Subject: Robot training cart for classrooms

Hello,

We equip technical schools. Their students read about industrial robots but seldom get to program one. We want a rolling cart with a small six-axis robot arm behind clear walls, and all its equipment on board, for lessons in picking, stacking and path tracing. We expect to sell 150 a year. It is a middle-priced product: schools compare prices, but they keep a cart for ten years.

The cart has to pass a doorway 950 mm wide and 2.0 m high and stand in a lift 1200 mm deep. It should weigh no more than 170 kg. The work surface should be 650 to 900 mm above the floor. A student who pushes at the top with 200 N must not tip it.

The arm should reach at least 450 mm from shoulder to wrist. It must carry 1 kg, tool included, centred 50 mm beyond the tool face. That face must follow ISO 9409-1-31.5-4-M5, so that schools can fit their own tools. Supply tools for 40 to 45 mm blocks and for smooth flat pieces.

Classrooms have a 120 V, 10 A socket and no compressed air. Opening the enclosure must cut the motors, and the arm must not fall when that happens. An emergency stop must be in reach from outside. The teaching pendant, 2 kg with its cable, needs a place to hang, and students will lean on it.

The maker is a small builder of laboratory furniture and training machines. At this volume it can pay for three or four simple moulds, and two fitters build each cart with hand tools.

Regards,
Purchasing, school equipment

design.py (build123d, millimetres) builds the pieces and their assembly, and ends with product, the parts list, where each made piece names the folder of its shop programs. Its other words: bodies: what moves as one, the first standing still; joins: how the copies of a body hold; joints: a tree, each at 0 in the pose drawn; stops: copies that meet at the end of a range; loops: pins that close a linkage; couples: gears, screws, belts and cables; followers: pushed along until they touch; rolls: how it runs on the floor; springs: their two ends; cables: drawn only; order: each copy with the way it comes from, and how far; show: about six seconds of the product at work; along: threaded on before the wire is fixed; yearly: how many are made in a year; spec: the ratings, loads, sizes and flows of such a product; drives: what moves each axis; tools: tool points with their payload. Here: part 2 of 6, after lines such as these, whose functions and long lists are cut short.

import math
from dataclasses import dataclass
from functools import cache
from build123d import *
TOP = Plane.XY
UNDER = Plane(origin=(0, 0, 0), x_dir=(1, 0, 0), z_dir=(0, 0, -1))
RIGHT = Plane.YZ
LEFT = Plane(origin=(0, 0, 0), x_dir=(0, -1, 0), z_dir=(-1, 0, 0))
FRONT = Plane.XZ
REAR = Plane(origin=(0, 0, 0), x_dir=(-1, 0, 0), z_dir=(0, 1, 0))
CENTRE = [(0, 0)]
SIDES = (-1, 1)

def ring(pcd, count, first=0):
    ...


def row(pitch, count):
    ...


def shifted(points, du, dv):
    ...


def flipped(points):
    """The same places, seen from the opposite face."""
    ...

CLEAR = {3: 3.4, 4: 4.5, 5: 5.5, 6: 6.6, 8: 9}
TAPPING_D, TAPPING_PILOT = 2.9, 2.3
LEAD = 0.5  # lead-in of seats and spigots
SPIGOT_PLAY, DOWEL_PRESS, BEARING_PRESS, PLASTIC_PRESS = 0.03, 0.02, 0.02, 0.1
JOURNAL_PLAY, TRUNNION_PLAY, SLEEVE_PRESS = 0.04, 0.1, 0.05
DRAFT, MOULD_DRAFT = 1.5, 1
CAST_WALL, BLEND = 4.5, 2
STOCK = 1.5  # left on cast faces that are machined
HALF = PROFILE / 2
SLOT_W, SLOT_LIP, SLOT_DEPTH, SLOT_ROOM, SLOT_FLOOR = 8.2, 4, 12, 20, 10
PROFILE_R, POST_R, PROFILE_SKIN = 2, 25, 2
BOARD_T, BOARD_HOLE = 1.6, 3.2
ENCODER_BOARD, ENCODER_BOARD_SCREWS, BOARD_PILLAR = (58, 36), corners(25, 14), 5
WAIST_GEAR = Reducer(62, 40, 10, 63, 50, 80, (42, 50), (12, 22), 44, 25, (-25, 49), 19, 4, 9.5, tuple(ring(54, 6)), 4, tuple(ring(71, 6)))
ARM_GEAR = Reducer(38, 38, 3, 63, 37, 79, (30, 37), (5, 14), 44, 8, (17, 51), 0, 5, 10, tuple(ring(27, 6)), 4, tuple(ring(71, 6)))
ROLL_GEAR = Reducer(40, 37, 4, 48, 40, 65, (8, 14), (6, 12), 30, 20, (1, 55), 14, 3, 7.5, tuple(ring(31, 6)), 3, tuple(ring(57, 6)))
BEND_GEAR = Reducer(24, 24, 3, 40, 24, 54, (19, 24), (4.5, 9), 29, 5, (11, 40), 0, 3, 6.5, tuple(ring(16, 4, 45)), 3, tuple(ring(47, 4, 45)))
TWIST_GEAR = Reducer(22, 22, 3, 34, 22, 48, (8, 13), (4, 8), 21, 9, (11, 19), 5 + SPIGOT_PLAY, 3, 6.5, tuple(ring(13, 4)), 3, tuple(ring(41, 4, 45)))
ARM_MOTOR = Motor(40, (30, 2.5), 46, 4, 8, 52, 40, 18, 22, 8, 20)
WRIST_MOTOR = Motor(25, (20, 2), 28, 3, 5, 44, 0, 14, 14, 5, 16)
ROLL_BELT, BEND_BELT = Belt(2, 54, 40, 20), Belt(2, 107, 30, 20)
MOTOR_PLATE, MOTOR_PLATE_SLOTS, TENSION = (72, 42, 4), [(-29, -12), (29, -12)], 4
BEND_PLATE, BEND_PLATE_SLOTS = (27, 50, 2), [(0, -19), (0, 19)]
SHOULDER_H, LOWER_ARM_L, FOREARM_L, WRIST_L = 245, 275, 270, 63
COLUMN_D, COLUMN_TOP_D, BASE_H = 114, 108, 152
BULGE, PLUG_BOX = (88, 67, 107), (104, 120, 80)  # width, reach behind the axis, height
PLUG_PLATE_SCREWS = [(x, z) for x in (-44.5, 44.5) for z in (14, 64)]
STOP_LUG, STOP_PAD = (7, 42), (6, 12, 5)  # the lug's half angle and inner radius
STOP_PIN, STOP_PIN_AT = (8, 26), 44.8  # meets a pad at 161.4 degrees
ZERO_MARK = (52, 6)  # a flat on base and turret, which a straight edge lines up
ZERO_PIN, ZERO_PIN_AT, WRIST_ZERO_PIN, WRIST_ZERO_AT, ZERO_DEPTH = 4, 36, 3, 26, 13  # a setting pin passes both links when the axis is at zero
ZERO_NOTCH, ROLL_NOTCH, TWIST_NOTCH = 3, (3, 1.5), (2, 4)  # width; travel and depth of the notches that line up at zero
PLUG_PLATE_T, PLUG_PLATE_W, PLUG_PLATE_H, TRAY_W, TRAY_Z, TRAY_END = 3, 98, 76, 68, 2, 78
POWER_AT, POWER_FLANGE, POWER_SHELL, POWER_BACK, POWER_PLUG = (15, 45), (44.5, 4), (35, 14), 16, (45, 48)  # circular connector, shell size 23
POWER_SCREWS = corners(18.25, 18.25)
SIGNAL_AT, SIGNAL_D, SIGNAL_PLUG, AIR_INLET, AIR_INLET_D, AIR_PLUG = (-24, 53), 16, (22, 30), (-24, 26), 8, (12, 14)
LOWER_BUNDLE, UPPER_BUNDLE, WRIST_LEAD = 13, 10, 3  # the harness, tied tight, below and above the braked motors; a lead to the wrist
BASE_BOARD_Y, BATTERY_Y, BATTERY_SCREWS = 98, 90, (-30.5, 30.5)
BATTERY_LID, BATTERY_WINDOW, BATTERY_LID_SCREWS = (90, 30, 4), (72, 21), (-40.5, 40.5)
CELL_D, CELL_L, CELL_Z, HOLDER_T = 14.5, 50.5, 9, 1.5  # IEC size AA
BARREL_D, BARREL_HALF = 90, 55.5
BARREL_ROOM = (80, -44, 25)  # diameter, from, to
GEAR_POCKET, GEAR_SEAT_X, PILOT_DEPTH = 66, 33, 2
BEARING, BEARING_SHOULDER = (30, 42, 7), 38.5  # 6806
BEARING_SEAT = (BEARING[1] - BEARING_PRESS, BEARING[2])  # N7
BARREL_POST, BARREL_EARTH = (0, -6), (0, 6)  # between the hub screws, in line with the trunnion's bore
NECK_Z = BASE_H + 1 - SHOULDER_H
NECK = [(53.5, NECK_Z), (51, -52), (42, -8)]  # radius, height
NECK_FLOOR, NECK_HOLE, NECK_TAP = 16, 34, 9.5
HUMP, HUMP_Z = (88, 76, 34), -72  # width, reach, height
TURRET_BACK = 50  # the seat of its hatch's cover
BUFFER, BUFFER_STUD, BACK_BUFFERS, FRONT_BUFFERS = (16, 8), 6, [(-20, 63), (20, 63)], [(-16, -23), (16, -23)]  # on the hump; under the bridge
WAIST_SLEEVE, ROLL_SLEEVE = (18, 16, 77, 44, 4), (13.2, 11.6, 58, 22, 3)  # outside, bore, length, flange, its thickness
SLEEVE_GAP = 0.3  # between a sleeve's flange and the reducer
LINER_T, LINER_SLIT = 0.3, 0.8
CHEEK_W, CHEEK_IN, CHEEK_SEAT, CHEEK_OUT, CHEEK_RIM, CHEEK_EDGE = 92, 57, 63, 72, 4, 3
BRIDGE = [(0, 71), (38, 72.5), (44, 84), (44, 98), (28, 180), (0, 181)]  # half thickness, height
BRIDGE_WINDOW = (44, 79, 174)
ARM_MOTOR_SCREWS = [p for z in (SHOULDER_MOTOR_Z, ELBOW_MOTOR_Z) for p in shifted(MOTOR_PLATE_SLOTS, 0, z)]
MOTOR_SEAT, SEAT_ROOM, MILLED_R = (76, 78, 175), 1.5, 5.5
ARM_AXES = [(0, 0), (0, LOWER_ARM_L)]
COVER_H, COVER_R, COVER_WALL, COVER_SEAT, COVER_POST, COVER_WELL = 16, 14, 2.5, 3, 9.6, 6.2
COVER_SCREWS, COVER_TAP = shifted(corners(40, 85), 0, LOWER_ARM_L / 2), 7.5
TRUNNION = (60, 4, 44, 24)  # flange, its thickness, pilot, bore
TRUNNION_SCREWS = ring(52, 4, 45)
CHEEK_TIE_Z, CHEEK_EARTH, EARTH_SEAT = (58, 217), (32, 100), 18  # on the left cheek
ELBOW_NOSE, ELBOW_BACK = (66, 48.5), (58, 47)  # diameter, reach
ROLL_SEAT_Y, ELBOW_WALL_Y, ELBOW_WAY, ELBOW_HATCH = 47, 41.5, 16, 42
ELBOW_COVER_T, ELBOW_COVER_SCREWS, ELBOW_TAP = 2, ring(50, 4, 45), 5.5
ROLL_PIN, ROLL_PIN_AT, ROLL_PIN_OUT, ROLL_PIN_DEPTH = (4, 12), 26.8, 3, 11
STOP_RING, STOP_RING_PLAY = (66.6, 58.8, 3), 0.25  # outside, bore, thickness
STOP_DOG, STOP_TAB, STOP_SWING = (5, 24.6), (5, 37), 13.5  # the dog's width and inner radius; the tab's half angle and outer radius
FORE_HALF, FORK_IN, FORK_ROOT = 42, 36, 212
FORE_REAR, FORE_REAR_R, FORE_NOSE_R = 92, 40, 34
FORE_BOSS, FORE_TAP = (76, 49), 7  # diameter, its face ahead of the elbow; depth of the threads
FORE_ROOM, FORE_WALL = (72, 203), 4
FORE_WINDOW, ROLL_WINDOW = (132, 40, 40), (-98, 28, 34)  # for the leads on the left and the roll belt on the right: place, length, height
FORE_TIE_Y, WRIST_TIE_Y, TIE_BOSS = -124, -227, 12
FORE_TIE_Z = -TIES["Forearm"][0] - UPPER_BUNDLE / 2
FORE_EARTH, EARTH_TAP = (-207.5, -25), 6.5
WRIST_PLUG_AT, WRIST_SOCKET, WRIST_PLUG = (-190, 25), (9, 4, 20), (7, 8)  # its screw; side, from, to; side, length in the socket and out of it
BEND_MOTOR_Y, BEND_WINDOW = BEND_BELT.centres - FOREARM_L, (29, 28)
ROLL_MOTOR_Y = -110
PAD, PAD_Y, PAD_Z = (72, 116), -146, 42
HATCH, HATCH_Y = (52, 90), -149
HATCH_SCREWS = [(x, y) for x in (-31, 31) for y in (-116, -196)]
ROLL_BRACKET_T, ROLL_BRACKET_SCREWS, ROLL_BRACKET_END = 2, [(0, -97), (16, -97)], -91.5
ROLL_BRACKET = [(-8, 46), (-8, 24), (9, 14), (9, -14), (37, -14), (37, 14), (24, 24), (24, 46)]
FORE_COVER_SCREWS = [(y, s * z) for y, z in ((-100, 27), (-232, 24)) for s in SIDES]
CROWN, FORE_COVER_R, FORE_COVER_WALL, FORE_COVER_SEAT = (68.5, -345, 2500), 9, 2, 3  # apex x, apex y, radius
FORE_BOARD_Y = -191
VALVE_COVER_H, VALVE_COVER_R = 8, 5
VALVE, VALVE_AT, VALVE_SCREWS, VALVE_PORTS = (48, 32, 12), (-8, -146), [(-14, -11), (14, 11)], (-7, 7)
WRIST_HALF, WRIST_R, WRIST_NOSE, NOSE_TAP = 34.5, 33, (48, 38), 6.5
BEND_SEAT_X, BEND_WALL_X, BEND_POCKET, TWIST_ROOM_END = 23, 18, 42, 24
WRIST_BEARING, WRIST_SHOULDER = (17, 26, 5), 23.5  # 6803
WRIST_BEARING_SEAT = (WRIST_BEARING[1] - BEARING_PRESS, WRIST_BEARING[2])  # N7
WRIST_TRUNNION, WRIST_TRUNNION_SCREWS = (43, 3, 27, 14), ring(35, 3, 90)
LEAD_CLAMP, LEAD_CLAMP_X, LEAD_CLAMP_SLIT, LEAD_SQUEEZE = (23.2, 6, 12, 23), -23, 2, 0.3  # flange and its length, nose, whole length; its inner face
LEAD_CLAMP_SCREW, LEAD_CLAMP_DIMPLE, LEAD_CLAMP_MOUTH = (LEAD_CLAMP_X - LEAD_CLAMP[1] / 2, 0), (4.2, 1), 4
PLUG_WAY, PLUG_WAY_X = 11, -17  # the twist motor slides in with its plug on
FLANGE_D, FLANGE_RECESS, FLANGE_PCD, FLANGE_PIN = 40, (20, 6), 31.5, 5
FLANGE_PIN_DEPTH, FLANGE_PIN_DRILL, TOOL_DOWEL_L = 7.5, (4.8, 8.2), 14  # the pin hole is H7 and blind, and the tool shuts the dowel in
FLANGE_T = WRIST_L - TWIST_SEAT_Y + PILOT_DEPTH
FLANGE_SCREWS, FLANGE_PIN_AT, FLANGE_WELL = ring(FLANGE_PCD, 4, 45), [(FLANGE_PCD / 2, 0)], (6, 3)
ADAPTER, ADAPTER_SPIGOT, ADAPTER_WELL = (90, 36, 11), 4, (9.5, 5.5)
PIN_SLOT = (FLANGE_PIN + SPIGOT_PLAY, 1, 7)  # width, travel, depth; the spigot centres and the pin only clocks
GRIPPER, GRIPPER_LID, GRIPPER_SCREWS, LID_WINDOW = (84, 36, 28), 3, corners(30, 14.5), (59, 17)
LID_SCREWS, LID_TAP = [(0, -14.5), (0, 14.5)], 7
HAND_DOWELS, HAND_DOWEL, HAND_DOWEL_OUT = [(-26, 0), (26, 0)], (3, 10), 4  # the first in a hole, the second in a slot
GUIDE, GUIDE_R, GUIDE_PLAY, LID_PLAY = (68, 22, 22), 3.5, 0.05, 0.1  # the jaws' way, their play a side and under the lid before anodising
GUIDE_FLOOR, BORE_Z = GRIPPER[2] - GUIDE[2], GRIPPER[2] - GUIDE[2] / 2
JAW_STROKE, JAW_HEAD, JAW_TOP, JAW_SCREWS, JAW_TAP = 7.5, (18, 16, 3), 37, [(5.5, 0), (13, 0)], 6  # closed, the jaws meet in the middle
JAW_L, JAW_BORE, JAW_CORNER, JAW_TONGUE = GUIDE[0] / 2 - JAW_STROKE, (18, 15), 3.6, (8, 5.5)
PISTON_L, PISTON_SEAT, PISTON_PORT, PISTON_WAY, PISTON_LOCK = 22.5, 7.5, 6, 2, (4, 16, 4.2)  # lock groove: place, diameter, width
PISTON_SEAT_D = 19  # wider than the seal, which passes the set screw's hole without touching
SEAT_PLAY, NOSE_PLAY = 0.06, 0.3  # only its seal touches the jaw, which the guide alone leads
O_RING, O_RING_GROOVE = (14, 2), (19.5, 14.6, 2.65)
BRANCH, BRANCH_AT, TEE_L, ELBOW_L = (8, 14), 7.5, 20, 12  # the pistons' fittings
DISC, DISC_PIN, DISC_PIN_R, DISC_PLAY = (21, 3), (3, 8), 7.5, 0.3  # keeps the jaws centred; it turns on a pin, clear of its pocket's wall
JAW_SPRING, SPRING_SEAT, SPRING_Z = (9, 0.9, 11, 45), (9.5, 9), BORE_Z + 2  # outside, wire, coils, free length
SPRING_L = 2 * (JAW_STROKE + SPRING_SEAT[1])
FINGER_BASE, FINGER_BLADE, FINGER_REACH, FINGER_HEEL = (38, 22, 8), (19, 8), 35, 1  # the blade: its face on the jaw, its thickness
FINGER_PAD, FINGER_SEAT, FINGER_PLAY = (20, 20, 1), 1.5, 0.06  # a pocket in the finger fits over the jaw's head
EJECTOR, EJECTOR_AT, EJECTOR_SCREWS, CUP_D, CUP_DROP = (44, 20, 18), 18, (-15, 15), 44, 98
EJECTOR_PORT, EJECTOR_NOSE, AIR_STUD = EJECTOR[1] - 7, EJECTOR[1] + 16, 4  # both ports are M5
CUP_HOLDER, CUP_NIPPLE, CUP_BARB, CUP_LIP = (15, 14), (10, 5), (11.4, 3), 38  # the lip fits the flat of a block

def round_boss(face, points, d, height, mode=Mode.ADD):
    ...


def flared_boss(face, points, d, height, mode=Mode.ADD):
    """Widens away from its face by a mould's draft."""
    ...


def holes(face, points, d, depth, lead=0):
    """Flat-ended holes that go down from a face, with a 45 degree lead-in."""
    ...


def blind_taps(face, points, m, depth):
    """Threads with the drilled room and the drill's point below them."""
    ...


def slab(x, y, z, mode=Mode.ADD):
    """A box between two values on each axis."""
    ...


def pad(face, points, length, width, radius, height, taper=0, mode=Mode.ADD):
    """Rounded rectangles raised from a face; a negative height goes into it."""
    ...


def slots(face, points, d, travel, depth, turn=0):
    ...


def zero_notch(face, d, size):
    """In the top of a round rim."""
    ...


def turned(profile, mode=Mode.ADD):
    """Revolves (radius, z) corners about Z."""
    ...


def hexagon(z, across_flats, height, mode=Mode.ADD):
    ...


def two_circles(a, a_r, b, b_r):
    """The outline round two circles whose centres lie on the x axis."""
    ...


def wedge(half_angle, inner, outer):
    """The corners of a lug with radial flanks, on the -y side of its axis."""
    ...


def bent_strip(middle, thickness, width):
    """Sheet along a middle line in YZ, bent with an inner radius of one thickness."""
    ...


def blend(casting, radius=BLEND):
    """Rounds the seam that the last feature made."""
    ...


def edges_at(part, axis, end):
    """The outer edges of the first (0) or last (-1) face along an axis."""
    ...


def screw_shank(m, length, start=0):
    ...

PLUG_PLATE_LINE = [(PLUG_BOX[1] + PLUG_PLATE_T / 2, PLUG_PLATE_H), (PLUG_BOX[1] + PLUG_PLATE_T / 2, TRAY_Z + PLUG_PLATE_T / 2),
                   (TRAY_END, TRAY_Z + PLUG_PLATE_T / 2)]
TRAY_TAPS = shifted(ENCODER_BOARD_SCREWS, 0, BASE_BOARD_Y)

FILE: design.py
def make_connector_plate():
    """Closes the back of the base; its foot is the tray for the encoder board."""
    outside = REAR.offset(PLUG_BOX[1] + PLUG_PLATE_T)
    with BuildPart() as plate:
        bent_strip(PLUG_PLATE_LINE, PLUG_PLATE_T, TRAY_W)
        pad(outside, [(0, (PLUG_PLATE_H + 9) / 2)], PLUG_PLATE_W, PLUG_PLATE_H - 9, 3, -PLUG_PLATE_T)
        holes(outside, PLUG_PLATE_SCREWS, CLEAR[3], PLUG_PLATE_T)
        holes(outside, [POWER_AT], POWER_SHELL[0] + 0.5, PLUG_PLATE_T)
        holes(outside, shifted(POWER_SCREWS, *POWER_AT), CLEAR[3], PLUG_PLATE_T)
        holes(outside, [SIGNAL_AT], SIGNAL_D + 0.3, PLUG_PLATE_T)
        holes(outside, [AIR_INLET], AIR_INLET_D + 0.3, PLUG_PLATE_T)
        holes(TOP.offset(TRAY_Z + PLUG_PLATE_T), TRAY_TAPS, 3, PLUG_PLATE_T)
    return plate.part


@cache
def make_bulkhead(thread, d, length):
    """A panel socket with its plug; the thread points to -z."""
    with BuildPart() as socket:
        turned([(0, -10), (thread / 2, -10), (thread / 2, 0), (d / 2, 0), (d / 2, 0.45 * length), (0.42 * d, 0.5 * length), (0.42 * d, 0.85 * length),
                (0.3 * d, length), (0, length)])
    return socket.part


POWER_SEAT = TOP.offset(-PLUG_PLATE_T)


def make_power_socket():
    """It is screwed on from behind the plate, and comes off with its leads, so that a new waist belt can pass over it."""
    side, t = POWER_FLANGE
    with BuildPart() as socket:
        pad(POWER_SEAT, CENTRE, side, side, 4, -t)
        round_boss(TOP.offset(-POWER_BACK), CENTRE, POWER_SHELL[0], POWER_BACK + POWER_SHELL[1])
        holes(POWER_SEAT, POWER_SCREWS, 3, t)
    return socket.part


def make_power_plug():
    (d, length), (shell, mouth) = POWER_PLUG, POWER_SHELL
    with BuildPart() as plug:
        turned([(0, mouth), (shell / 2, mouth), (shell / 2, 2), (d / 2, 2), (d / 2, 20), (shell / 2, 22), (shell / 2, 34), (11, 42), (11, length), (0, length)])
    return plug.part


def make_battery_lid():
    """The cell hangs under it, and is changed while the controller feeds the encoders; nothing is unplugged."""
    length, width, t = BATTERY_LID
    with BuildPart() as lid:
        pad(TOP, CENTRE, length, width, 4, t)
        holes(TOP.offset(t), [(x, 0) for x in BATTERY_LID_SCREWS], CLEAR[3], t)
        holes(TOP.offset(t), [(x, 0) for x in BATTERY_SCREWS], 3, t)
    return lid.part


def make_battery_holder():
    """Two clips reach past the cell's middle."""
    # Its sprung end contacts are drawn as plain walls
    with BuildPart() as holder:
        pad(TOP, CENTRE, 67, 15, 2, HOLDER_T)
        for x in row(CELL_L / 2, 2):
            round_boss(RIGHT.offset(x - 4), [(0, CELL_Z)], CELL_D + 2, 8)
            slab((x - 4, x + 4), (-4, 4), (0, CELL_Z))
        for x in row(CELL_L + HOLDER_T, 2):
            slab((x - HOLDER_T / 2, x + HOLDER_T / 2), (-4, 4), (0, CELL_Z + 3))
        split(bisect_by=TOP.offset(CELL_Z + 3), keep=Keep.BOTTOM)
        holes(RIGHT.offset(CELL_L / 2), [(0, CELL_Z)], CELL_D, CELL_L)
        holes(TOP.offset(HOLDER_T), [(x, 0) for x in BATTERY_SCREWS], CLEAR[3], HOLDER_T)
    return holder.part


def make_battery():
    with BuildPart() as cell:
        round_boss(RIGHT.offset(-CELL_L / 2), [(0, CELL_Z)], CELL_D, CELL_L)
        fillet(cell.edges().filter_by(GeomType.CIRCLE), 0.8)
    return cell.part


@cache
def make_encoder_board():
    with BuildPart() as board:
        pad(TOP, CENTRE, *ENCODER_BOARD, 2, BOARD_T)
        holes(TOP.offset(BOARD_T), ENCODER_BOARD_SCREWS, BOARD_HOLE, BOARD_T)
    return board.part


@cache
def make_motor_plate():
    """Carries an 80 W motor by its 30 pilot and 46 bolt circle; the slots tension the belt."""
    length, width, t = MOTOR_PLATE
    with BuildPart() as plate:
        pad(TOP, CENTRE, length, width, 4, t)
        holes(UNDER, CENTRE, ARM_MOTOR.pilot[0], t, lead=LEAD)
        holes(TOP.offset(t), ARM_MOTOR.taps, CLEAR[4], t)
        slots(TOP.offset(t), MOTOR_PLATE_SLOTS, CLEAR[4], TENSION, t, turn=90)
    return plate.part


def sleeve_profile(size):
    outside, bore, length, flange_d, flange_t = size
    flange = (flange_d + SLEEVE_PRESS) / 2
    return [(bore / 2 + 1, flange_t), (flange - LEAD, flange_t), (flange, flange_t - LEAD), (flange, 0), (outside / 2, 0), (outside / 2, -length),
            (bore / 2 + 0.3, -length), (bore / 2, 1 - length), (bore / 2, flange_t - 1)]


def sleeve(size):
    """Keeps the harness off a hollow input shaft. Its flange is pressed into a recess that is bored with the reducer's pilot."""
    with BuildPart() as tube:
        turned(sleeve_profile(size))
    return tube.part


def make_waist_sleeve():
    return sleeve(WAIST_SLEEVE)


def make_roll_sleeve():
    return sleeve(ROLL_SLEEVE)


def make_liner(size):
    """Lines a sleeve from end to end. It is slit, and goes in curled; a collar lies on the sleeve's flange, and a flare catches behind its tip."""
    _, bore, length, _, back = size
    outer, inner = bore / 2, bore / 2 - LINER_T
    with BuildPart() as liner:
        turned([(inner + 1, back + LINER_T), (outer + 1.8, back + LINER_T), (outer + 1.8, back), (outer + 1, back), (outer, back - 1), (outer, 1 - length),
                (outer + 0.3, -length), (outer + 0.6, -length - 1), (inner + 0.6, -length - 1), (inner, 1 - length), (inner, back - 1 + LINER_T)])
        slab((0, bore), row(LINER_SLIT, 2), (-length - 1, back + LINER_T), Mode.SUBTRACT)
    return liner.part


@cache
def make_stop_pad():
    length, width, t = STOP_PAD
    with BuildPart() as rubber:
        pad(TOP, CENTRE, length, width, 1, t)
    return rubber.part


@cache
def make_buffer():
    with BuildPart() as buffer:
        round_boss(TOP, CENTRE, *BUFFER)
        fillet(edges_at(buffer, Axis.Z, -1), 1)
        screw_shank(4, BUFFER_STUD)
    return buffer.part


# ================================================================ arm: turret and elbow, which share one barrel
HUB_WALL = LEFT.offset(-BARREL_ROOM[2])


def barrel(beyond=0):
    round_boss(RIGHT.offset(-BARREL_HALF - beyond), CENTRE, BARREL_D, 2 * (BARREL_HALF + beyond))


def barrel_room():
    d, start, end = BARREL_ROOM
    with BuildPart() as room:
        round_boss(RIGHT.offset(start), CENTRE, d, end - STOCK - start)
        fillet(room.edges().filter_by(GeomType.CIRCLE), 4)
        round_boss(LEFT, CENTRE, BEARING_SHOULDER - 2 * STOCK, BARREL_HALF)
    return room.part


def barrel_seats():
    """The reducer's pocket and pilot on the right, the support bearing's seat on the left."""
    floor = GEAR_SEAT_X + PILOT_DEPTH
    holes(RIGHT.offset(BARREL_HALF), CENTRE, GEAR_POCKET, BARREL_HALF - floor, lead=LEAD)
    holes(RIGHT.offset(floor), CENTRE, ARM_GEAR.hub_d, PILOT_DEPTH, lead=LEAD)
    holes(RIGHT.offset(GEAR_SEAT_X), ARM_GEAR.hub_holes, CLEAR[5], 10)
    holes(LEFT.offset(BARREL_HALF), CENTRE, *BEARING_SEAT, lead=LEAD)
    holes(LEFT.offset(BARREL_HALF), CENTRE, BEARING_SHOULDER, BARREL_HALF + BARREL_ROOM[2])
    holes(LEFT.offset(BARREL_HALF), [(ZERO_PIN_AT, 0)], ZERO_PIN, ZERO_DEPTH)
    holes(HUB_WALL, [BARREL_POST], 3, GEAR_SEAT_X - BARREL_ROOM[2])
    holes(HUB_WALL, [BARREL_EARTH], 4, GEAR_SEAT_X - BARREL_ROOM[2])


def hatch(reach):
    """At the back of a barrel; the harness is tied through it."""
    holes(REAR.offset(reach), CENTRE, ELBOW_HATCH, reach)
    blind_taps(REAR.offset(reach), ELBOW_COVER_SCREWS, 3, ELBOW_TAP)


def neck(inset=0, start=NECK_Z):
    (low_r, low_z), (mid_r, mid_z), (top_r, top_z) = NECK
    with BuildSketch(Plane.XZ) as half:
        with BuildLine():
            ThreePointArc((low_r - inset, low_z), (mid_r - inset, mid_z), (top_r - inset, top_z))
            Polyline((top_r - inset, top_z), (0, top_z), (0, low_z - 5), (low_r - inset, low_z - 5), (low_r - inset, low_z))
        make_face()
        with Locations((0, start)):
            Rectangle(200, 200, align=(Align.CENTER, Align.MIN), mode=Mode.INTERSECT)
    revolve(half.sketch, axis=Axis.Z)


@cache
def turret_skin(beyond=0):
    """The hump at the back carries the shoulder's rear buffers."""
    with BuildPart() as skin:
        barrel(beyond)
        neck(start=NECK_Z - beyond)
        blend(skin)
        with BuildPart():
            pad(REAR, [(0, HUMP_Z)], HUMP[0], HUMP[2], 10, HUMP[1], taper=DRAFT)
            fillet(faces().sort_by(Axis.Y)[-1].edges(), 5)
        blend(skin)
        with BuildSketch(REAR.offset(TURRET_BACK + beyond)):
            Circle(ELBOW_BACK[0] / 2)
        extrude(amount=-TURRET_BACK, taper=-DRAFT)
        blend(skin, 1.5)
    return skin.part


@cache
def turret_room():
    floor = NECK_Z + NECK_FLOOR
    with BuildPart() as room:
        neck(CAST_WALL + 1, floor)
        round_boss(RIGHT.offset(BARREL_ROOM[2] - STOCK - 2), CENTRE, BARREL_D - 4, 40, Mode.SUBTRACT)
        round_boss(LEFT.offset(-BARREL_ROOM[1] - 6), CENTRE, BARREL_D - 4, 40, Mode.SUBTRACT)
        pad(REAR, [(0, HUMP_Z)], HUMP[0] - 14, HUMP[2] - 13, 5, HUMP[1] - CAST_WALL)
        slab((-HUMP[0], HUMP[0]), (-1, NECK[0][0]), (NECK_Z, floor), Mode.SUBTRACT)
        round_boss(TOP.offset(NECK_Z), CENTRE, NECK_HOLE, NECK_FLOOR)
        add(barrel_room())
    return room.part


HUMP_TOP, BUFFER_TAP = Plane(Pos(0, 0, HUMP_Z + HUMP[2] / 2) * Rot(-DRAFT, 0, 0)), 7


def make_turret():
    with BuildPart() as turret:
        add(turret_skin())
        add(turret_room(), mode=Mode.SUBTRACT)
        barrel_seats()
        seat = UNDER.offset(-NECK_Z - PILOT_DEPTH)
        holes(UNDER.offset(-NECK_Z), CENTRE, WAIST_GEAR.flange_d, PILOT_DEPTH, lead=LEAD)
        holes(seat, CENTRE, WAIST_SLEEVE[3], WAIST_SLEEVE[4] + SLEEVE_GAP, lead=LEAD)
        blind_taps(seat, WAIST_GEAR.flange_holes, 4, NECK_TAP)
        holes(UNDER.offset(-NECK_Z), [(0, -STOP_PIN_AT)], STOP_PIN[0] - DOWEL_PRESS, NECK_FLOOR + 1, lead=0.3)
        slab((-COLUMN_D, COLUMN_D), (-COLUMN_D, -ZERO_MARK[0]), (NECK_Z, NECK_Z + ZERO_MARK[1]), Mode.SUBTRACT)
        holes(HUMP_TOP, BACK_BUFFERS, 4, BUFFER_TAP)
        hatch(TURRET_BACK)
    return turret.part


@cache
def elbow_skin(beyond=0):
    with BuildPart() as skin:
        barrel(beyond)
        round_boss(FRONT, CENTRE, ELBOW_NOSE[0], ELBOW_NOSE[1] + beyond)
        blend(skin)
        round_boss(REAR, CENTRE, ELBOW_BACK[0], ELBOW_BACK[1] + beyond)
        blend(skin, 1.5)
    return skin.part


def make_elbow():
    with BuildPart() as elbow:
        add(elbow_skin())
        add(barrel_room(), mode=Mode.SUBTRACT)
        barrel_seats()
        seat = FRONT.offset(ROLL_SEAT_Y)
        holes(FRONT.offset(ELBOW_NOSE[1]), CENTRE, ROLL_GEAR.hub_d, ELBOW_NOSE[1] - ROLL_SEAT_Y, lead=LEAD)
        holes(seat, CENTRE, ROLL_SLEEVE[3], ROLL_SLEEVE[4] + SLEEVE_GAP, lead=LEAD)
        zero_notch(FRONT.offset(ELBOW_NOSE[1]), ELBOW_NOSE[0], ROLL_NOTCH)
        holes(seat, CENTRE, ELBOW_WAY, 10)
        holes(seat, ROLL_GEAR.hub_holes, CLEAR[3], 10)
        holes(FRONT.offset(ELBOW_NOSE[1]), [(0, ROLL_PIN_AT)], ROLL_PIN[0] - DOWEL_PRESS, ROLL_PIN_DEPTH, lead=0.3)
        hatch(ELBOW_BACK[1])
        holes(REAR, CENTRE, ELBOW_HATCH - 3, ELBOW_WALL_Y)
    return elbow.part


def make_stop_ring():
    """Lies loose in the forearm's mouth. The elbow's pin takes its dog along until its tab meets the end of a notch, so the roll axis stops at 184 degrees."""
    (outside, bore, t), (dog_w, dog_r) = STOP_RING, STOP_DOG
    with BuildPart() as drag_ring:
        with BuildSketch():
            Circle(outside / 2)
            Circle(bore / 2, mode=Mode.SUBTRACT)
            Polygon(*wedge(STOP_TAB[0], bore / 2 + 1, STOP_TAB[1])[::-1], align=None)
            with Locations((0, -dog_r)):
                Rectangle(dog_w, bore / 2 + 1 - dog_r, align=(Align.CENTER, Align.MAX))
        extrude(amount=t, dir=(0, 0, 1))
    return drag_ring.part


@cache
def make_elbow_cover():
    with BuildPart() as cover:
        round_boss(TOP, CENTRE, ELBOW_BACK[0], ELBOW_COVER_T)
        holes(TOP.offset(ELBOW_COVER_T), ELBOW_COVER_SCREWS, CLEAR[3], ELBOW_COVER_T)
    return cover.part


def trunnion_profile(size, bearing, wall, reach):
    """Radius and z of a hollow stub axle; its flange seats at z = 0 and its journal ends `reach` below.

    The reducer alone fixes the axis: the journal slides into its bearing with retaining compound, and the loose pilot lets it line up before it is screwed down.
    """
    flange_d, flange_t, pilot_d, bore = size
    pilot, journal, shoulder = (pilot_d - TRUNNION_PLAY) / 2, (bearing[0] - JOURNAL_PLAY) / 2, bearing[0] / 2 + 1.2
    step = bearing[2] + 0.5 - reach
    return [(bore / 2 + 1.5, flange_t), (flange_d / 2 - LEAD, flange_t), (flange_d / 2, flange_t - LEAD), (flange_d / 2, 0), (pilot, 0), (pilot, LEAD - wall),
            (pilot - LEAD, -wall),
            (shoulder, -wall), (shoulder, step), (journal, step), (journal, LEAD - reach), (journal - LEAD, -reach), (bore / 2 + LEAD, -reach),
            (bore / 2, LEAD - reach), (bore / 2, flange_t - 1.5)]


TRUNNION_REACH, WRIST_TRUNNION_REACH = CHEEK_SEAT - BARREL_HALF + BEARING[2], FORE_HALF - WRIST_HALF + WRIST_BEARING[2]
TRUNNION_PROFILE = trunnion_profile(TRUNNION, BEARING, 5.5, TRUNNION_REACH)
WRIST_TRUNNION_PROFILE = trunnion_profile(WRIST_TRUNNION, WRIST_BEARING, 5.5, WRIST_TRUNNION_REACH)


@cache
def make_trunnion():
    with BuildPart() as trunnion:
        turned(TRUNNION_PROFILE)
        holes(TOP.offset(TRUNNION[1]), TRUNNION_SCREWS, CLEAR[4], TRUNNION[1])
    return trunnion.part


def make_wrist_trunnion():
    with BuildPart() as trunnion:
        turned(WRIST_TRUNNION_PROFILE)
        holes(TOP.offset(WRIST_TRUNNION[1]), WRIST_TRUNNION_SCREWS, CLEAR[3], WRIST_TRUNNION[1])
    return trunnion.part


# ================================================================ arm: lower arm
def cheek_outline(inset=0):
    with BuildSketch() as outline, Locations((0, LOWER_ARM_L / 2)):
        SlotCenterToCenter(LOWER_ARM_L, CHEEK_W - 2 * inset, rotation=90)
    return outline.sketch


def bridge_outline(inset=0):
    with BuildSketch() as outline:
        with BuildLine():
            Polyline(*BRIDGE, *flipped(BRIDGE[-2:0:-1]), close=True)
        make_face()
        if inset:
            offset(amount=-inset, kind=Kind.INTERSECTION)
        fillet(outline.vertices().filter_by(lambda v: abs(v.X) > 1), 8 - inset)
    return outline.sketch


@cache
def lower_arm_skin(beyond=0):
    lean = CHEEK_W * math.tan(math.radians(1.1))
    with BuildPart() as skin:
        extrude(RIGHT * cheek_outline(), amount=CHEEK_OUT + beyond, both=True)
        with BuildSketch(TOP.offset(-CHEEK_W)):
            Polygon((CHEEK_IN, 0), (CHEEK_IN + lean, CHEEK_W), (-CHEEK_IN - lean, CHEEK_W), (-CHEEK_IN, 0), (-CHEEK_IN - lean, -CHEEK_W),
                    (CHEEK_IN + lean, -CHEEK_W), align=None)
        extrude(amount=LOWER_ARM_L + 2 * CHEEK_W, mode=Mode.SUBTRACT)
        blend(skin, CHEEK_EDGE)
        extrude(RIGHT * bridge_outline(), amount=CHEEK_SEAT, both=True)
        split(bisect_by=REAR)
        roots = skin.edges().filter_by(lambda e: CHEEK_IN < abs(e.center().X) < CHEEK_IN + lean and e.center().Y > 1 and e.length < CHEEK_W)
        fillet(roots.filter_by_position(Axis.Z, BRIDGE[0][1], BRIDGE[-1][1]), BLEND)
        mirror(about=REAR)
    return skin.part


@cache
def lower_arm_room(beyond=0):
    """Both cheeks' trays, joined through the bridge, where the two braked motors lie."""
    width, start, end = BRIDGE_WINDOW
    with BuildSketch() as tray:
        add(cheek_outline(CHEEK_RIM))
        with Locations(*[(math.copysign(abs(y) + 5, y), z) for y, z in COVER_SCREWS]):
            SlotCenterToCenter(10, 10, mode=Mode.SUBTRACT)
    with BuildPart() as room:
        extrude(RIGHT * bridge_outline(CHEEK_RIM), amount=CHEEK_IN + 1, both=True)
        pad(RIGHT.offset(-CHEEK_OUT), [(0, (start + end) / 2)], width, end - start, 3, 2 * CHEEK_OUT)
        for face in (LEFT, RIGHT):
            extrude(face.offset(CHEEK_SEAT + STOCK) * tray.sketch, amount=CHEEK_OUT + beyond - CHEEK_SEAT - STOCK)
    return room.part


BRIDGE_UNDER = Plane(Pos(0, 0, BRIDGE[0][1]) * Rot(-math.degrees(math.atan2(BRIDGE[1][1] - BRIDGE[0][1], BRIDGE[1][0])), 180, 0))


def make_lower_arm():
    right, left = RIGHT.offset(CHEEK_SEAT), LEFT.offset(CHEEK_SEAT)
    width, start, end = MOTOR_SEAT
    web = CHEEK_SEAT - CHEEK_IN
    with BuildPart() as arm:
        add(lower_arm_skin())
        add(lower_arm_room(), mode=Mode.SUBTRACT)
        round_boss(right, ARM_AXES, ARM_GEAR.flange_d + SEAT_ROOM, STOCK, Mode.SUBTRACT)
        round_boss(left, ARM_AXES, TRUNNION[0] + SEAT_ROOM, STOCK, Mode.SUBTRACT)
        pad(right, [(0, (start + end) / 2)], width, end - start, MILLED_R, STOCK, mode=Mode.SUBTRACT)
        holes(right, ARM_AXES, ARM_GEAR.body_d, web, lead=LEAD)
        holes(left, ARM_AXES, TRUNNION[2], web, lead=LEAD)
        holes(right, [p for _, z in ARM_AXES for p in shifted(ARM_GEAR.flange_holes, 0, z)] + ARM_MOTOR_SCREWS, 4, web)
        holes(left, [p for _, z in ARM_AXES for p in shifted(TRUNNION_SCREWS, 0, z)], 4, web)
        holes(left.offset(STOCK), [(0, z) for z in CHEEK_TIE_Z], 3, web + STOCK)
        round_boss(left, [CHEEK_EARTH], EARTH_SEAT, STOCK, Mode.SUBTRACT)
        holes(left, [CHEEK_EARTH], 4, web)
        holes(left.offset(STOCK), shifted(ARM_AXES, ZERO_PIN_AT, 0), ZERO_PIN, web + STOCK)
        holes(BRIDGE_UNDER, FRONT_BUFFERS, 4, BUFFER_TAP)
        for face in (LEFT, RIGHT):
            blind_taps(face.offset(CHEEK_OUT), COVER_SCREWS, 3, COVER_TAP)
    return arm.part


def cover_posts(face, points, shell, seat):
    """Screw wells that reach from a cover's skin down to its rim."""
    with BuildPart() as posts:
        flared_boss(face, points, COVER_POST, 40)
        add(shell, mode=Mode.INTERSECT)
    add(posts.part)
    flared_boss(face.offset(seat), points, COVER_WELL, 40, Mode.SUBTRACT)
    holes(face.offset(seat), points, CLEAR[3], seat)


def arm_cover_shell(inset):
    with BuildPart() as shell:
        extrude(cheek_outline(inset), amount=COVER_H - inset, taper=MOULD_DRAFT)
        fillet(edges_at(shell, Axis.Z, -1), COVER_R - inset)
    return shell.part


@cache
def make_arm_cover():
    with BuildPart() as cover:
        add(arm_cover_shell(0))
        add(arm_cover_shell(COVER_WALL), mode=Mode.SUBTRACT)
        cover_posts(TOP, COVER_SCREWS, arm_cover_shell(1), COVER_SEAT)
    return cover.part


# ================================================================ arm: forearm and wrist
def forearm_outline(inset=0):
    return two_circles(-FOREARM_L, FORE_NOSE_R - inset, -FORE_REAR, FORE_REAR_R - inset)


@cache
def forearm_skin(beyond=0):
    with BuildPart() as skin:
        extrude(RIGHT * forearm_outline(), amount=FORE_HALF + beyond, both=True)
        round_boss(FRONT.offset(FORE_BOSS[1] - beyond), CENTRE, FORE_BOSS[0], FORE_REAR - FORE_BOSS[1])
        blend(skin, 1.5)
        pad(TOP.offset(FORE_NOSE_R - 2), [(0, PAD_Y)], PAD[0] + 1, PAD[1] + 1, 6.5, PAD_Z + beyond - FORE_NOSE_R + 2, taper=2)
        blend(skin, 1.5)
        for face in (TOP, UNDER):
            with BuildSketch(TOP), Locations((0, -FORK_ROOT - 60)):
                RectangleRounded(2 * FORK_IN, 120, 4)
            with BuildSketch(TOP.offset(PAD_Z * face.z_dir.Z)), Locations((0, -FORK_ROOT - 60)):
                RectangleRounded(2 * FORK_IN + 1.6, 128, 4)
            loft(ruled=True, mode=Mode.SUBTRACT)
    return skin.part


@cache
def forearm_room(beyond=0):
    start, end = FORE_ROOM
    place, length, height = FORE_WINDOW
    with BuildPart() as room:
        extrude(RIGHT * forearm_outline(FORE_WALL), amount=FORE_HALF - FORE_WALL, both=True)
        slab((-FORE_HALF, FORE_HALF), (-end, -start), (-PAD_Z, PAD_Z), Mode.INTERSECT)
        round_boss(UNDER.offset(-FORE_TIE_Z), [(0, -FORE_TIE_Y)], TIE_BOSS, FORE_REAR_R, Mode.SUBTRACT)
        pad(LEFT, [(place, 0)], length, height, 6, FORE_HALF + beyond)
        pad(RIGHT, [(BEND_MOTOR_Y, 0)], *BEND_WINDOW, 2, FORE_HALF + beyond)
    return room.part


STOP_NOTCH = wedge(STOP_TAB[0] + STOP_SWING, ROLL_GEAR.body_d / 2, FORE_BOSS[0] / 2 + 12)
STOP_NOTCH_DEPTH = ELBOW_NOSE[1] + STOP_RING[2] + 2 * STOP_RING_PLAY - FORE_BOSS[1]

def make_forearm():
    right, left, web = RIGHT.offset(FORE_HALF), LEFT.offset(FORE_HALF), FORE_HALF - FORK_IN
    seat_y = ROLL_SEAT_Y + ROLL_GEAR.flange[1]
    with BuildPart() as forearm:
        add(forearm_skin())
        add(forearm_room(), mode=Mode.SUBTRACT)
        holes(REAR.offset(-FORE_BOSS[1]), CENTRE, ROLL_GEAR.flange_d + 2, seat_y - FORE_BOSS[1], lead=LEAD)
        holes(REAR.offset(-seat_y), CENTRE, ROLL_GEAR.body_d, FORE_ROOM[0] - seat_y, lead=LEAD)
        blind_taps(REAR.offset(-seat_y), ROLL_GEAR.flange_holes, 3, FORE_TAP)
        holes(right, [(-FOREARM_L, 0)], BEND_GEAR.body_d, web, lead=LEAD)
        holes(left, [(FOREARM_L, 0)], WRIST_TRUNNION[2], web, lead=LEAD)
        holes(right, shifted(BEND_GEAR.flange_holes, -FOREARM_L, 0) + shifted(BEND_PLATE_SLOTS, BEND_MOTOR_Y, 0) + FORE_COVER_SCREWS, 3, web)
        holes(left, shifted(WRIST_TRUNNION_SCREWS, FOREARM_L, 0) + flipped(FORE_COVER_SCREWS), 3, web)
        holes(left, shifted(ENCODER_BOARD_SCREWS, -FORE_BOARD_Y, 0) + [(-WRIST_TIE_Y, 0)] + flipped([WRIST_PLUG_AT]), 3, web)
        blind_taps(left, flipped([FORE_EARTH]), 4, EARTH_TAP)
        holes(left, [(FOREARM_L + WRIST_ZERO_AT, 0)], WRIST_ZERO_PIN, web)
        holes(TOP.offset(FORE_TIE_Z), [(0, FORE_TIE_Y)], 3, FORE_REAR_R + FORE_TIE_Z)
        pad(right, [(ROLL_WINDOW[0], 0)], *ROLL_WINDOW[1:], MILLED_R, -web, mode=Mode.SUBTRACT)
        zero_notch(REAR.offset(-FORE_BOSS[1]), FORE_BOSS[0], ROLL_NOTCH)
        with BuildSketch(REAR.offset(-FORE_BOSS[1])):
            Polygon(*STOP_NOTCH, align=None)
        extrude(amount=STOP_NOTCH_DEPTH, dir=(0, -1, 0), mode=Mode.SUBTRACT)
        pad(TOP.offset(PAD_Z), [(0, HATCH_Y)], *HATCH, MILLED_R, -12, mode=Mode.SUBTRACT)
        holes(TOP.offset(PAD_Z), HATCH_SCREWS + ROLL_BRACKET_SCREWS, 3, 12)
    return forearm.part


def forearm_cover_shell(inset):
    apex_x, apex_y, radius = CROWN
    with BuildPart() as shell:
        extrude(RIGHT.offset(FORE_HALF) * forearm_outline(inset), amount=apex_x - FORE_HALF + 1, taper=MOULD_DRAFT)
        with Locations((apex_x - radius, apex_y, 0)):
            Cylinder(radius - inset, 4 * FORE_REAR_R, rotation=(0, 0, 180), mode=Mode.INTERSECT)
        fillet(shell.faces().filter_by(GeomType.CYLINDER).sort_by(SortBy.AREA)[-1].edges(), FORE_COVER_R - inset)
    return shell.part


@cache
def make_forearm_cover():
    """Crowned from the elbow, where it passes between the cheeks, out to the wrist's belt."""
    with BuildPart() as cover:
        add(forearm_cover_shell(0))
        add(forearm_cover_shell(FORE_COVER_WALL), mode=Mode.SUBTRACT)
        cover_posts(RIGHT.offset(FORE_HALF), FORE_COVER_SCREWS, forearm_cover_shell(1), FORE_COVER_SEAT)
    return cover.part


def valve_cover_shell(inset):
    with BuildPart() as shell:
        pad(TOP, [(0, PAD_Y)], PAD[0] - 2 * inset, PAD[1] - 2 * inset, 6 - inset, VALVE_COVER_H - inset)
        fillet(edges_at(shell, Axis.Z, -1), VALVE_COVER_R - inset)
    return shell.part


def make_valve_cover():
    top, bosses = TOP.offset(VALVE_COVER_H), shifted(VALVE_SCREWS, *VALVE_AT)
    with BuildPart() as cover:
        add(valve_cover_shell(0))
        add(valve_cover_shell(2), mode=Mode.SUBTRACT)
        cover_posts(TOP, HATCH_SCREWS, valve_cover_shell(0.6), FORE_COVER_SEAT)
        round_boss(TOP, bosses, 7.5, VALVE_COVER_H - 1)
        holes(top, bosses, TAPPING_PILOT, VALVE_COVER_H)
        slots(top, [(0, VALVE_AT[1])], 14, 14, 2, turn=90)
    return cover.part


ROLL_BRACKET_LINE = [(ROLL_MOTOR_Y + ROLL_BRACKET_T / 2, min(z for _, z in ROLL_BRACKET)), (ROLL_MOTOR_Y + ROLL_BRACKET_T / 2, PAD_Z + ROLL_BRACKET_T / 2),
                     (ROLL_BRACKET_END, PAD_Z + ROLL_BRACKET_T / 2)]


def make_roll_bracket():
    """Hangs the roll motor from the forearm's hatch; the slots tension its belt."""
    face = REAR.offset(ROLL_MOTOR_Y + ROLL_BRACKET_T)
    with BuildPart() as bracket:
        bent_strip(ROLL_BRACKET_LINE, ROLL_BRACKET_T, 2 * FORE_HALF)
        with BuildSketch(FRONT.offset(FORE_ROOM[0])):
            Polygon(*ROLL_BRACKET, align=None)
        extrude(amount=60, dir=(0, -1, 0), mode=Mode.INTERSECT)
        holes(face, [(-ROLL_BELT.centres, 0)], WRIST_MOTOR.pilot[0] + 0.2, ROLL_BRACKET_T)
        holes(face, shifted(WRIST_MOTOR.taps, -ROLL_BELT.centres, 0), CLEAR[3], ROLL_BRACKET_T)
        slots(TOP.offset(PAD_Z + ROLL_BRACKET_T), ROLL_BRACKET_SCREWS, CLEAR[3], TENSION - 1, ROLL_BRACKET_T)
    return bracket.part


def make_bend_plate():
    length, width, t = BEND_PLATE
    with BuildPart() as plate:
        pad(TOP, CENTRE, length, width, 2, t)
        holes(TOP.offset(t), CENTRE, WRIST_MOTOR.pilot[0] + 0.2, t)
        holes(TOP.offset(t), WRIST_MOTOR.taps, CLEAR[3], t)
        slots(TOP.offset(t), BEND_PLATE_SLOTS, CLEAR[3], TENSION - 1, t)
    return plate.part


def wrist_outline():
    """A drum with a flat towards the tool."""
    with BuildSketch() as outline:
        Circle(WRIST_R)
        with Locations((-WRIST_R / 2, 0)):
            Rectangle(WRIST_R, 2 * WRIST_R)
        fillet(outline.vertices().group_by(Axis.X)[0], 3)
    return outline.sketch


def make_wrist():
    nose_d, nose_y = WRIST_NOSE
    floor = BEND_SEAT_X + PILOT_DEPTH
    with BuildPart() as wrist:
        extrude(RIGHT * wrist_outline(), amount=WRIST_HALF, both=True)
        round_boss(FRONT.offset(WRIST_R), CENTRE, nose_d, nose_y - WRIST_R)
        holes(FRONT.offset(nose_y), CENTRE, TWIST_GEAR.body_d, nose_y + TWIST_ROOM_END, lead=LEAD)
        holes(FRONT.offset(nose_y), [(PLUG_WAY_X, 0)], PLUG_WAY, nose_y + TWIST_ROOM_END)
        blind_taps(FRONT.offset(nose_y), TWIST_GEAR.flange_holes, 3, NOSE_TAP)
        zero_notch(FRONT.offset(nose_y), nose_d, TWIST_NOTCH)
        holes(LEFT.offset(WRIST_HALF), [(WRIST_ZERO_AT, 0)], WRIST_ZERO_PIN, ZERO_DEPTH)
        holes(RIGHT.offset(WRIST_HALF), CENTRE, BEND_POCKET, WRIST_HALF - floor, lead=LEAD)
        holes(RIGHT.offset(floor), CENTRE, BEND_GEAR.hub_d, PILOT_DEPTH, lead=LEAD)
        holes(RIGHT.offset(BEND_SEAT_X), BEND_GEAR.hub_holes, CLEAR[3], BEND_SEAT_X - BEND_WALL_X)
        holes(LEFT.offset(WRIST_HALF), CENTRE, *WRIST_BEARING_SEAT, lead=LEAD)
        holes(LEFT.offset(WRIST_HALF), CENTRE, WRIST_SHOULDER, WRIST_HALF + BEND_WALL_X)
        holes(UNDER.offset(WRIST_R), [LEAD_CLAMP_SCREW], 4, WRIST_R)
    return wrist.part


def make_lead_clamp():
    """Turns with the wrist, and leads its two leads out through the trunnion, clear of the bore. They snap in through the slit, which a set screw closes on them."""
    flange_d, flange_l, nose_d, length = LEAD_CLAMP
    flange, nose = flange_d / 2, nose_d / 2
    with BuildPart() as clamp:
        turned([(0, 0), (flange - LEAD, 0), (flange, LEAD), (flange, flange_l - LEAD), (flange - LEAD, flange_l), (nose, flange_l), (nose, length - 1),
                (nose - 1, length), (0, length)])
        slots(TOP.offset(length), CENTRE, WRIST_LEAD - LEAD_SQUEEZE, WRIST_LEAD, length)
        slab((-flange, 0), (-LEAD_CLAMP_SLIT / 2, LEAD_CLAMP_SLIT / 2), (0, length), Mode.SUBTRACT)
        for z in (0, length - LEAD_CLAMP_MOUTH):
            slab((-flange, 0), (-WRIST_LEAD / 2, WRIST_LEAD / 2), (z, z + LEAD_CLAMP_MOUTH), Mode.SUBTRACT)
        holes(FRONT.offset(flange), [(0, flange_l / 2)], *LEAD_CLAMP_DIMPLE)
    return clamp.part


def make_tool_flange():
    """The tool face is at z = 0."""
    recess_d, recess = FLANGE_RECESS
    with BuildPart() as flange:
        round_boss(UNDER, CENTRE, FLANGE_D, FLANGE_T)
        chamfer(flange.edges().filter_by(GeomType.CIRCLE), LEAD)
        holes(TOP, CENTRE, recess_d, recess, lead=LEAD)
        holes(UNDER.offset(FLANGE_T), CENTRE, TWIST_GEAR.hub_d, PILOT_DEPTH, lead=LEAD)
        holes(TOP.offset(-recess), TWIST_GEAR.hub_holes, *FLANGE_WELL)
        holes(TOP, TWIST_GEAR.hub_holes, CLEAR[3], FLANGE_T)
        holes(TOP, FLANGE_SCREWS, 5, FLANGE_T)
        holes(TOP, FLANGE_PIN_AT, *FLANGE_PIN_DRILL)
        holes(TOP, FLANGE_PIN_AT, FLANGE_PIN, FLANGE_PIN_DEPTH, lead=LEAD)
        zero_notch(TOP, FLANGE_D, TWIST_NOTCH)
    return flange.part


# ================================================================ tool; z points away from the flange, y is up
def make_tool_adapter():
    length, width, t = ADAPTER
    with BuildPart() as adapter:
        pad(TOP, CENTRE, length, width, 4, t)
        round_boss(UNDER, CENTRE, FLANGE_RECESS[0] - SPIGOT_PLAY, ADAPTER_SPIGOT)
        chamfer(edges_at(adapter, Axis.Z, 0), LEAD)
        holes(TOP.offset(t), FLANGE_SCREWS, *ADAPTER_WELL)
        holes(TOP.offset(t), FLANGE_SCREWS, CLEAR[5], t)
        slots(UNDER, FLANGE_PIN_AT, *PIN_SLOT)
        chamfer(adapter.edges(Select.LAST).filter_by_position(Axis.Z, 0, 0), LEAD)
        holes(TOP.offset(t), GRIPPER_SCREWS, 3, t)
        holes(TOP.offset(t), HAND_DOWELS, HAND_DOWEL[0] - DOWEL_PRESS, t, lead=0.3)
    return adapter.part


PISTON_LOCKS = [(s * (GRIPPER[0] / 2 - PISTON_LOCK[0]), BORE_Z) for s in SIDES]


def make_gripper_body():
    """Two jaws slide in one flat guide, each over a fixed piston. Guide, seals and disc are greased."""
    length, width, height = GRIPPER
    top = TOP.offset(height)
    with BuildPart() as body:
        pad(TOP, CENTRE, length, width, 2, height)
        pad(top, CENTRE, *GUIDE[:2], GUIDE_R, -GUIDE[2], mode=Mode.SUBTRACT)
        holes(TOP.offset(GUIDE_FLOOR), CENTRE, *DISC)
        holes(UNDER, CENTRE, DISC_PIN[0] - DOWEL_PRESS, GUIDE_FLOOR, lead=0.3)
        holes(UNDER, HAND_DOWELS[:1], HAND_DOWEL[0], GUIDE_FLOOR, lead=0.3)
        slots(UNDER, HAND_DOWELS[1:], HAND_DOWEL[0] + SPIGOT_PLAY, PIN_SLOT[1], GUIDE_FLOOR)
        holes(top, GRIPPER_SCREWS, CLEAR[3], height)
        blind_taps(top, LID_SCREWS, 3, LID_TAP)
        for face in (LEFT, RIGHT):
            holes(face.offset(length / 2), [(0, BORE_Z)], PISTON_SEAT_D, (length - GUIDE[0]) / 2 + 1, lead=LEAD)
        holes(REAR.offset(width / 2), PISTON_LOCKS, 4, width / 2)
        holes(FRONT.offset(width / 2), [(x, EJECTOR_AT) for x in EJECTOR_SCREWS], 3, width / 2)
    return body.part


def make_gripper_lid():
    with BuildPart() as lid:
        pad(TOP, CENTRE, *GRIPPER[:2], 2, GRIPPER_LID)
        pad(TOP, CENTRE, *LID_WINDOW, 3, GRIPPER_LID, mode=Mode.SUBTRACT)
        holes(TOP.offset(GRIPPER_LID), GRIPPER_SCREWS + LID_SCREWS, CLEAR[3], GRIPPER_LID)
    return lid.part


JAW_HALF, JAW_UNDER, JAW_SHOULDER = GUIDE[1] / 2 - GUIDE_PLAY, GUIDE_FLOOR + GUIDE_PLAY, GRIPPER[2] - LID_PLAY
JAW_SLOT, JAW_SLOT_W, JAW_SLOT_L = (-JAW_STROKE / 2, DISC_PIN_R + 3.5), DISC_PIN[0] + 2 * GUIDE_PLAY, 10
NOTCH_GAP, NOTCH_R = 0.3, 2.6
JAW_NOTCH = ((2 - JAW_TONGUE[0], NOTCH_GAP - JAW_HALF), 4 * JAW_TONGUE[0], 2 * JAW_HALF, NOTCH_R)  # middle, length, width, radius


def jaw_outline():
    with BuildSketch() as outline:
        with Locations((-JAW_TONGUE[0], 0)):
            Rectangle(JAW_L + JAW_TONGUE[0], 2 * JAW_HALF, align=(Align.MIN, Align.CENTER))
        fillet(outline.vertices().group_by(Axis.X)[-1], JAW_CORNER)
    return outline.sketch


@cache
def make_gripper_jaw():
    """Its inner face is at x = 0. The tongue reaches past the middle to the disc's pin, and a notch takes the other jaw's."""
    tongue, tongue_top = JAW_TONGUE[0], GUIDE_FLOOR + JAW_TONGUE[1]
    with BuildPart() as jaw:
        extrude(TOP.offset(JAW_UNDER) * jaw_outline(), amount=JAW_SHOULDER - JAW_UNDER)
        slab((-2 * tongue, 0), (-JAW_HALF, JAW_HALF), (tongue_top, JAW_TOP), Mode.SUBTRACT)
        pad(TOP, JAW_NOTCH[:1], *JAW_NOTCH[1:], tongue_top + NOTCH_GAP, mode=Mode.SUBTRACT)
        slots(TOP.offset(tongue_top), [JAW_SLOT], JAW_SLOT_W, JAW_SLOT_L, tongue_top, turn=90)
        pad(TOP.offset(JAW_SHOULDER), [(JAW_HEAD[0] / 2, 0)], *JAW_HEAD, JAW_TOP - JAW_SHOULDER)
        holes(RIGHT.offset(JAW_L), [(0, BORE_Z)], *JAW_BORE, lead=LEAD)
        holes(LEFT, [(0, SPRING_Z)], *SPRING_SEAT)
        blind_taps(TOP.offset(JAW_TOP), JAW_SCREWS, 3, JAW_TAP)
    return jaw.part


def groove(radius, place, d, width):
    return [(radius, width / 2 - place), (d / 2, width / 2 - place), (d / 2, -width / 2 - place), (radius, -width / 2 - place)]


PISTON_R, NOSE_R = (PISTON_SEAT_D - SEAT_PLAY) / 2, (JAW_BORE[0] - NOSE_PLAY) / 2


@cache
def make_gripper_piston():
    """Air comes in by the M5 port at z = 0 and pushes the jaw off the other end."""
    with BuildPart() as piston:
        turned([(0, 0), (PISTON_R - LEAD, 0), (PISTON_R, -LEAD), *groove(PISTON_R, *PISTON_LOCK), (PISTON_R, -PISTON_SEAT), (NOSE_R, -PISTON_SEAT - LEAD),
                *groove(NOSE_R, *O_RING_GROOVE), (NOSE_R, LEAD - PISTON_L), (NOSE_R - LEAD, -PISTON_L), (0, -PISTON_L)])
        blind_taps(TOP, CENTRE, 5, PISTON_PORT)
        holes(TOP, CENTRE, PISTON_WAY, PISTON_L)
    return piston.part


@cache
def make_o_ring():
    bore, cord = O_RING
    with BuildPart() as seal:
        Torus((bore + cord) / 2, cord / 2)
    return seal.part


def make_centring_disc():
    with BuildPart() as disc:
        round_boss(TOP, CENTRE, DISC[0] - 2 * DISC_PLAY, DISC[1] - GUIDE_PLAY)
        chamfer(disc.edges().filter_by(GeomType.CIRCLE), LEAD)
        holes(TOP.offset(DISC[1]), ring(2 * DISC_PIN_R, 2), DISC_PIN[0] - DOWEL_PRESS, DISC[1])
        holes(TOP.offset(DISC[1]), CENTRE, DISC_PIN[0] + SPIGOT_PLAY, DISC[1])
    return disc.part


def make_jaw_spring():
    outside, wire, _, _ = JAW_SPRING
    with BuildPart() as spring:
        turned([(outside / 2 - wire, 0), (outside / 2, 0), (outside / 2, SPRING_L), (outside / 2 - wire, SPRING_L)])
    return spring.part


def finger_outline():
    length, _, t = FINGER_BASE
    face, blade = FINGER_BLADE
    with BuildSketch() as outline:
        Polygon((FINGER_HEEL, -FINGER_SEAT), (length, -FINGER_SEAT), (length, t), (face + blade, t), (face + blade, FINGER_REACH - 4), (face + blade - 4, FINGER_REACH),
                (face, FINGER_REACH), (face, t), (FINGER_HEEL, t), align=None)
        fillet(outline.vertices().filter_by(lambda v: v.Y == t and v.X == face + blade), 4)
        fillet(outline.vertices().filter_by(lambda v: v.Y == t and v.X == face), 2.6)
    return outline.sketch


FINGER_POCKET = (2 * JAW_HEAD[0] + FINGER_PLAY, JAW_HEAD[1] + FINGER_PLAY, JAW_HEAD[2])  # open at the heel


@cache
def make_finger():
    t = FINGER_BASE[2]
    with BuildPart() as finger:
        extrude(FRONT * finger_outline(), amount=FINGER_BASE[1] / 2, both=True)
        pad(UNDER, CENTRE, *FINGER_POCKET, FINGER_SEAT, mode=Mode.SUBTRACT)
        holes(TOP.offset(t + 1), JAW_SCREWS, FLANGE_WELL[0], FLANGE_WELL[1] + 1)
        holes(TOP.offset(t), JAW_SCREWS, CLEAR[3], t)
    return finger.part


@cache
def make_finger_pad():
    width, length, t = FINGER_PAD
    with BuildPart() as facing:
        pad(TOP, CENTRE, width, length, 2, t)
    return facing.part


@cache
def make_fitting(d, length, stud=0):
    """A push-in fitting for 4 mm hose, standing on z = 0; its stud is M5."""
    with BuildPart() as fitting:
        hexagon(0, d, 0.35 * length)
        turned([(0, 0), (0.46 * d, 0), (0.46 * d, length - 3), (0.3 * d, length - 3), (0.3 * d, length - 1.5), (d / 2, length - 1.5), (d / 2, length),
                (0, length)])
        if stud:
            screw_shank(5, stud)
        holes(TOP.offset(length), CENTRE, 4.2, length - 3)
        holes(TOP.offset(length), CENTRE, PISTON_WAY, length + stud)
    return fitting.part


def make_branch_fitting(length):
    """Swivels on its M5 stud, with a push-in branch along +x; the long one is a tee, with a second port at its end."""
    d, reach = BRANCH
    with BuildPart() as fitting:
        hexagon(0, 9, 3)
        screw_shank(5, AIR_STUD)
        round_boss(TOP, CENTRE, d + 0.6, length)
        round_boss(RIGHT, [(0, BRANCH_AT)], d, reach)
        holes(UNDER.offset(AIR_STUD), CENTRE, PISTON_WAY + 0.5, AIR_STUD + BRANCH_AT + 2)
        ports = [(RIGHT.offset(reach), [(0, BRANCH_AT)], reach)] + [(TOP.offset(length), CENTRE, length)] * (length == TEE_L)
        for face, place, depth in ports:
            holes(face, place, 4.2, 8)
            holes(face, place, PISTON_WAY, depth)
    return fitting.part


EJECTOR_PORTS = [(LEFT.offset(EJECTOR[0] / 2), [(0, EJECTOR_PORT)]), (TOP.offset(EJECTOR_NOSE), CENTRE)]


def make_ejector():
    """A venturi with its silencer; z points down to the cup."""
    length, height, depth = EJECTOR
    with BuildPart() as ejector:
        pad(TOP, CENTRE, length, depth, 2, height)
        round_boss(RIGHT.offset(length / 2), [(0, EJECTOR_PORT)], 13, 45)
        round_boss(TOP.offset(height), CENTRE, 14, EJECTOR_NOSE - height)
        holes(TOP.offset(height), [(x, 0) for x in EJECTOR_SCREWS], CLEAR[3], height)
        for face, place in EJECTOR_PORTS:
            holes(face, place, 5, AIR_STUD + 1)
    return ejector.part


CUP_NECK = CUP_HOLDER[1] + CUP_NIPPLE[1]


def make_cup_holder():
    with BuildPart() as holder:
        screw_shank(5, AIR_STUD)
        round_boss(TOP, CENTRE, *CUP_HOLDER)
        round_boss(TOP.offset(CUP_HOLDER[1]), CENTRE, *CUP_NIPPLE)
        turned([(0, CUP_NECK), (CUP_BARB[0] / 2, CUP_NECK), (CUP_NIPPLE[0] / 2 - LEAD, CUP_NECK + CUP_BARB[1]), (0, CUP_NECK + CUP_BARB[1])])
        holes(UNDER.offset(AIR_STUD), CENTRE, PISTON_WAY, AIR_STUD + CUP_NECK + CUP_BARB[1])
    return holder.part


def make_suction_cup():
    """A bellows cup, pushed over its holder's barb."""
    start, end, r, lip = CUP_HOLDER[1], CUP_DROP - GRIPPER[1] / 2 - EJECTOR_NOSE, CUP_D / 2, CUP_LIP / 2
    bore, room = CUP_NIPPLE[0] / 2 - 0.2, CUP_BARB[0] / 2
    with BuildPart() as cup:
        turned([(bore, start), (9, start), (10, start + 1), (10, end - 19), (r, end - 14), (r, end - 11), (r - 6, end - 7), (lip, end - 2), (lip, end),
                (lip - 2, end),
                (r - 9, end - 7), (r - 3, end - 12.5), (8, end - 16), (room, end - 16), (room, CUP_NECK), (bore, CUP_NECK)])
    return cup.part


def make_valves():
    """Two 3/2 solenoid valves on one manifold."""
    length, width, height = VALVE
    with BuildPart() as valves:
        pad(TOP, CENTRE, length, width, 1, 5)
        pad(TOP.offset(5), [(0, y * 0.6) for y in VALVE_PORTS], length, 7.6, 1, height - 5)
        slab((length / 2 - 5, length / 2), (-width / 2 + 2, width / 2 - 2), (0, height))
        holes(TOP.offset(5), VALVE_SCREWS, CLEAR[3], 5)
    return valves.part


# ================================================================ cart: frame
def slot_outline(open_face=True):
    """The T-slot in the face at +x; in a closed face it stays behind a skin."""
    lip, floor = HALF - SLOT_LIP, HALF - SLOT_DEPTH
    mouth = [(HALF + 1, SLOT_W / 2), (lip, SLOT_W / 2), (lip, SLOT_ROOM / 2)] if open_face else [(HALF - PROFILE_SKIN, SLOT_ROOM / 2)]
    half = [*mouth, (floor + (SLOT_ROOM - SLOT_FLOOR) / 2, SLOT_ROOM / 2), (floor, SLOT_FLOOR / 2)]
    with BuildSketch() as outline:
        Polygon(*half, *[(x, -y) for x, y in half[::-1]], align=None)
    return outline.sketch
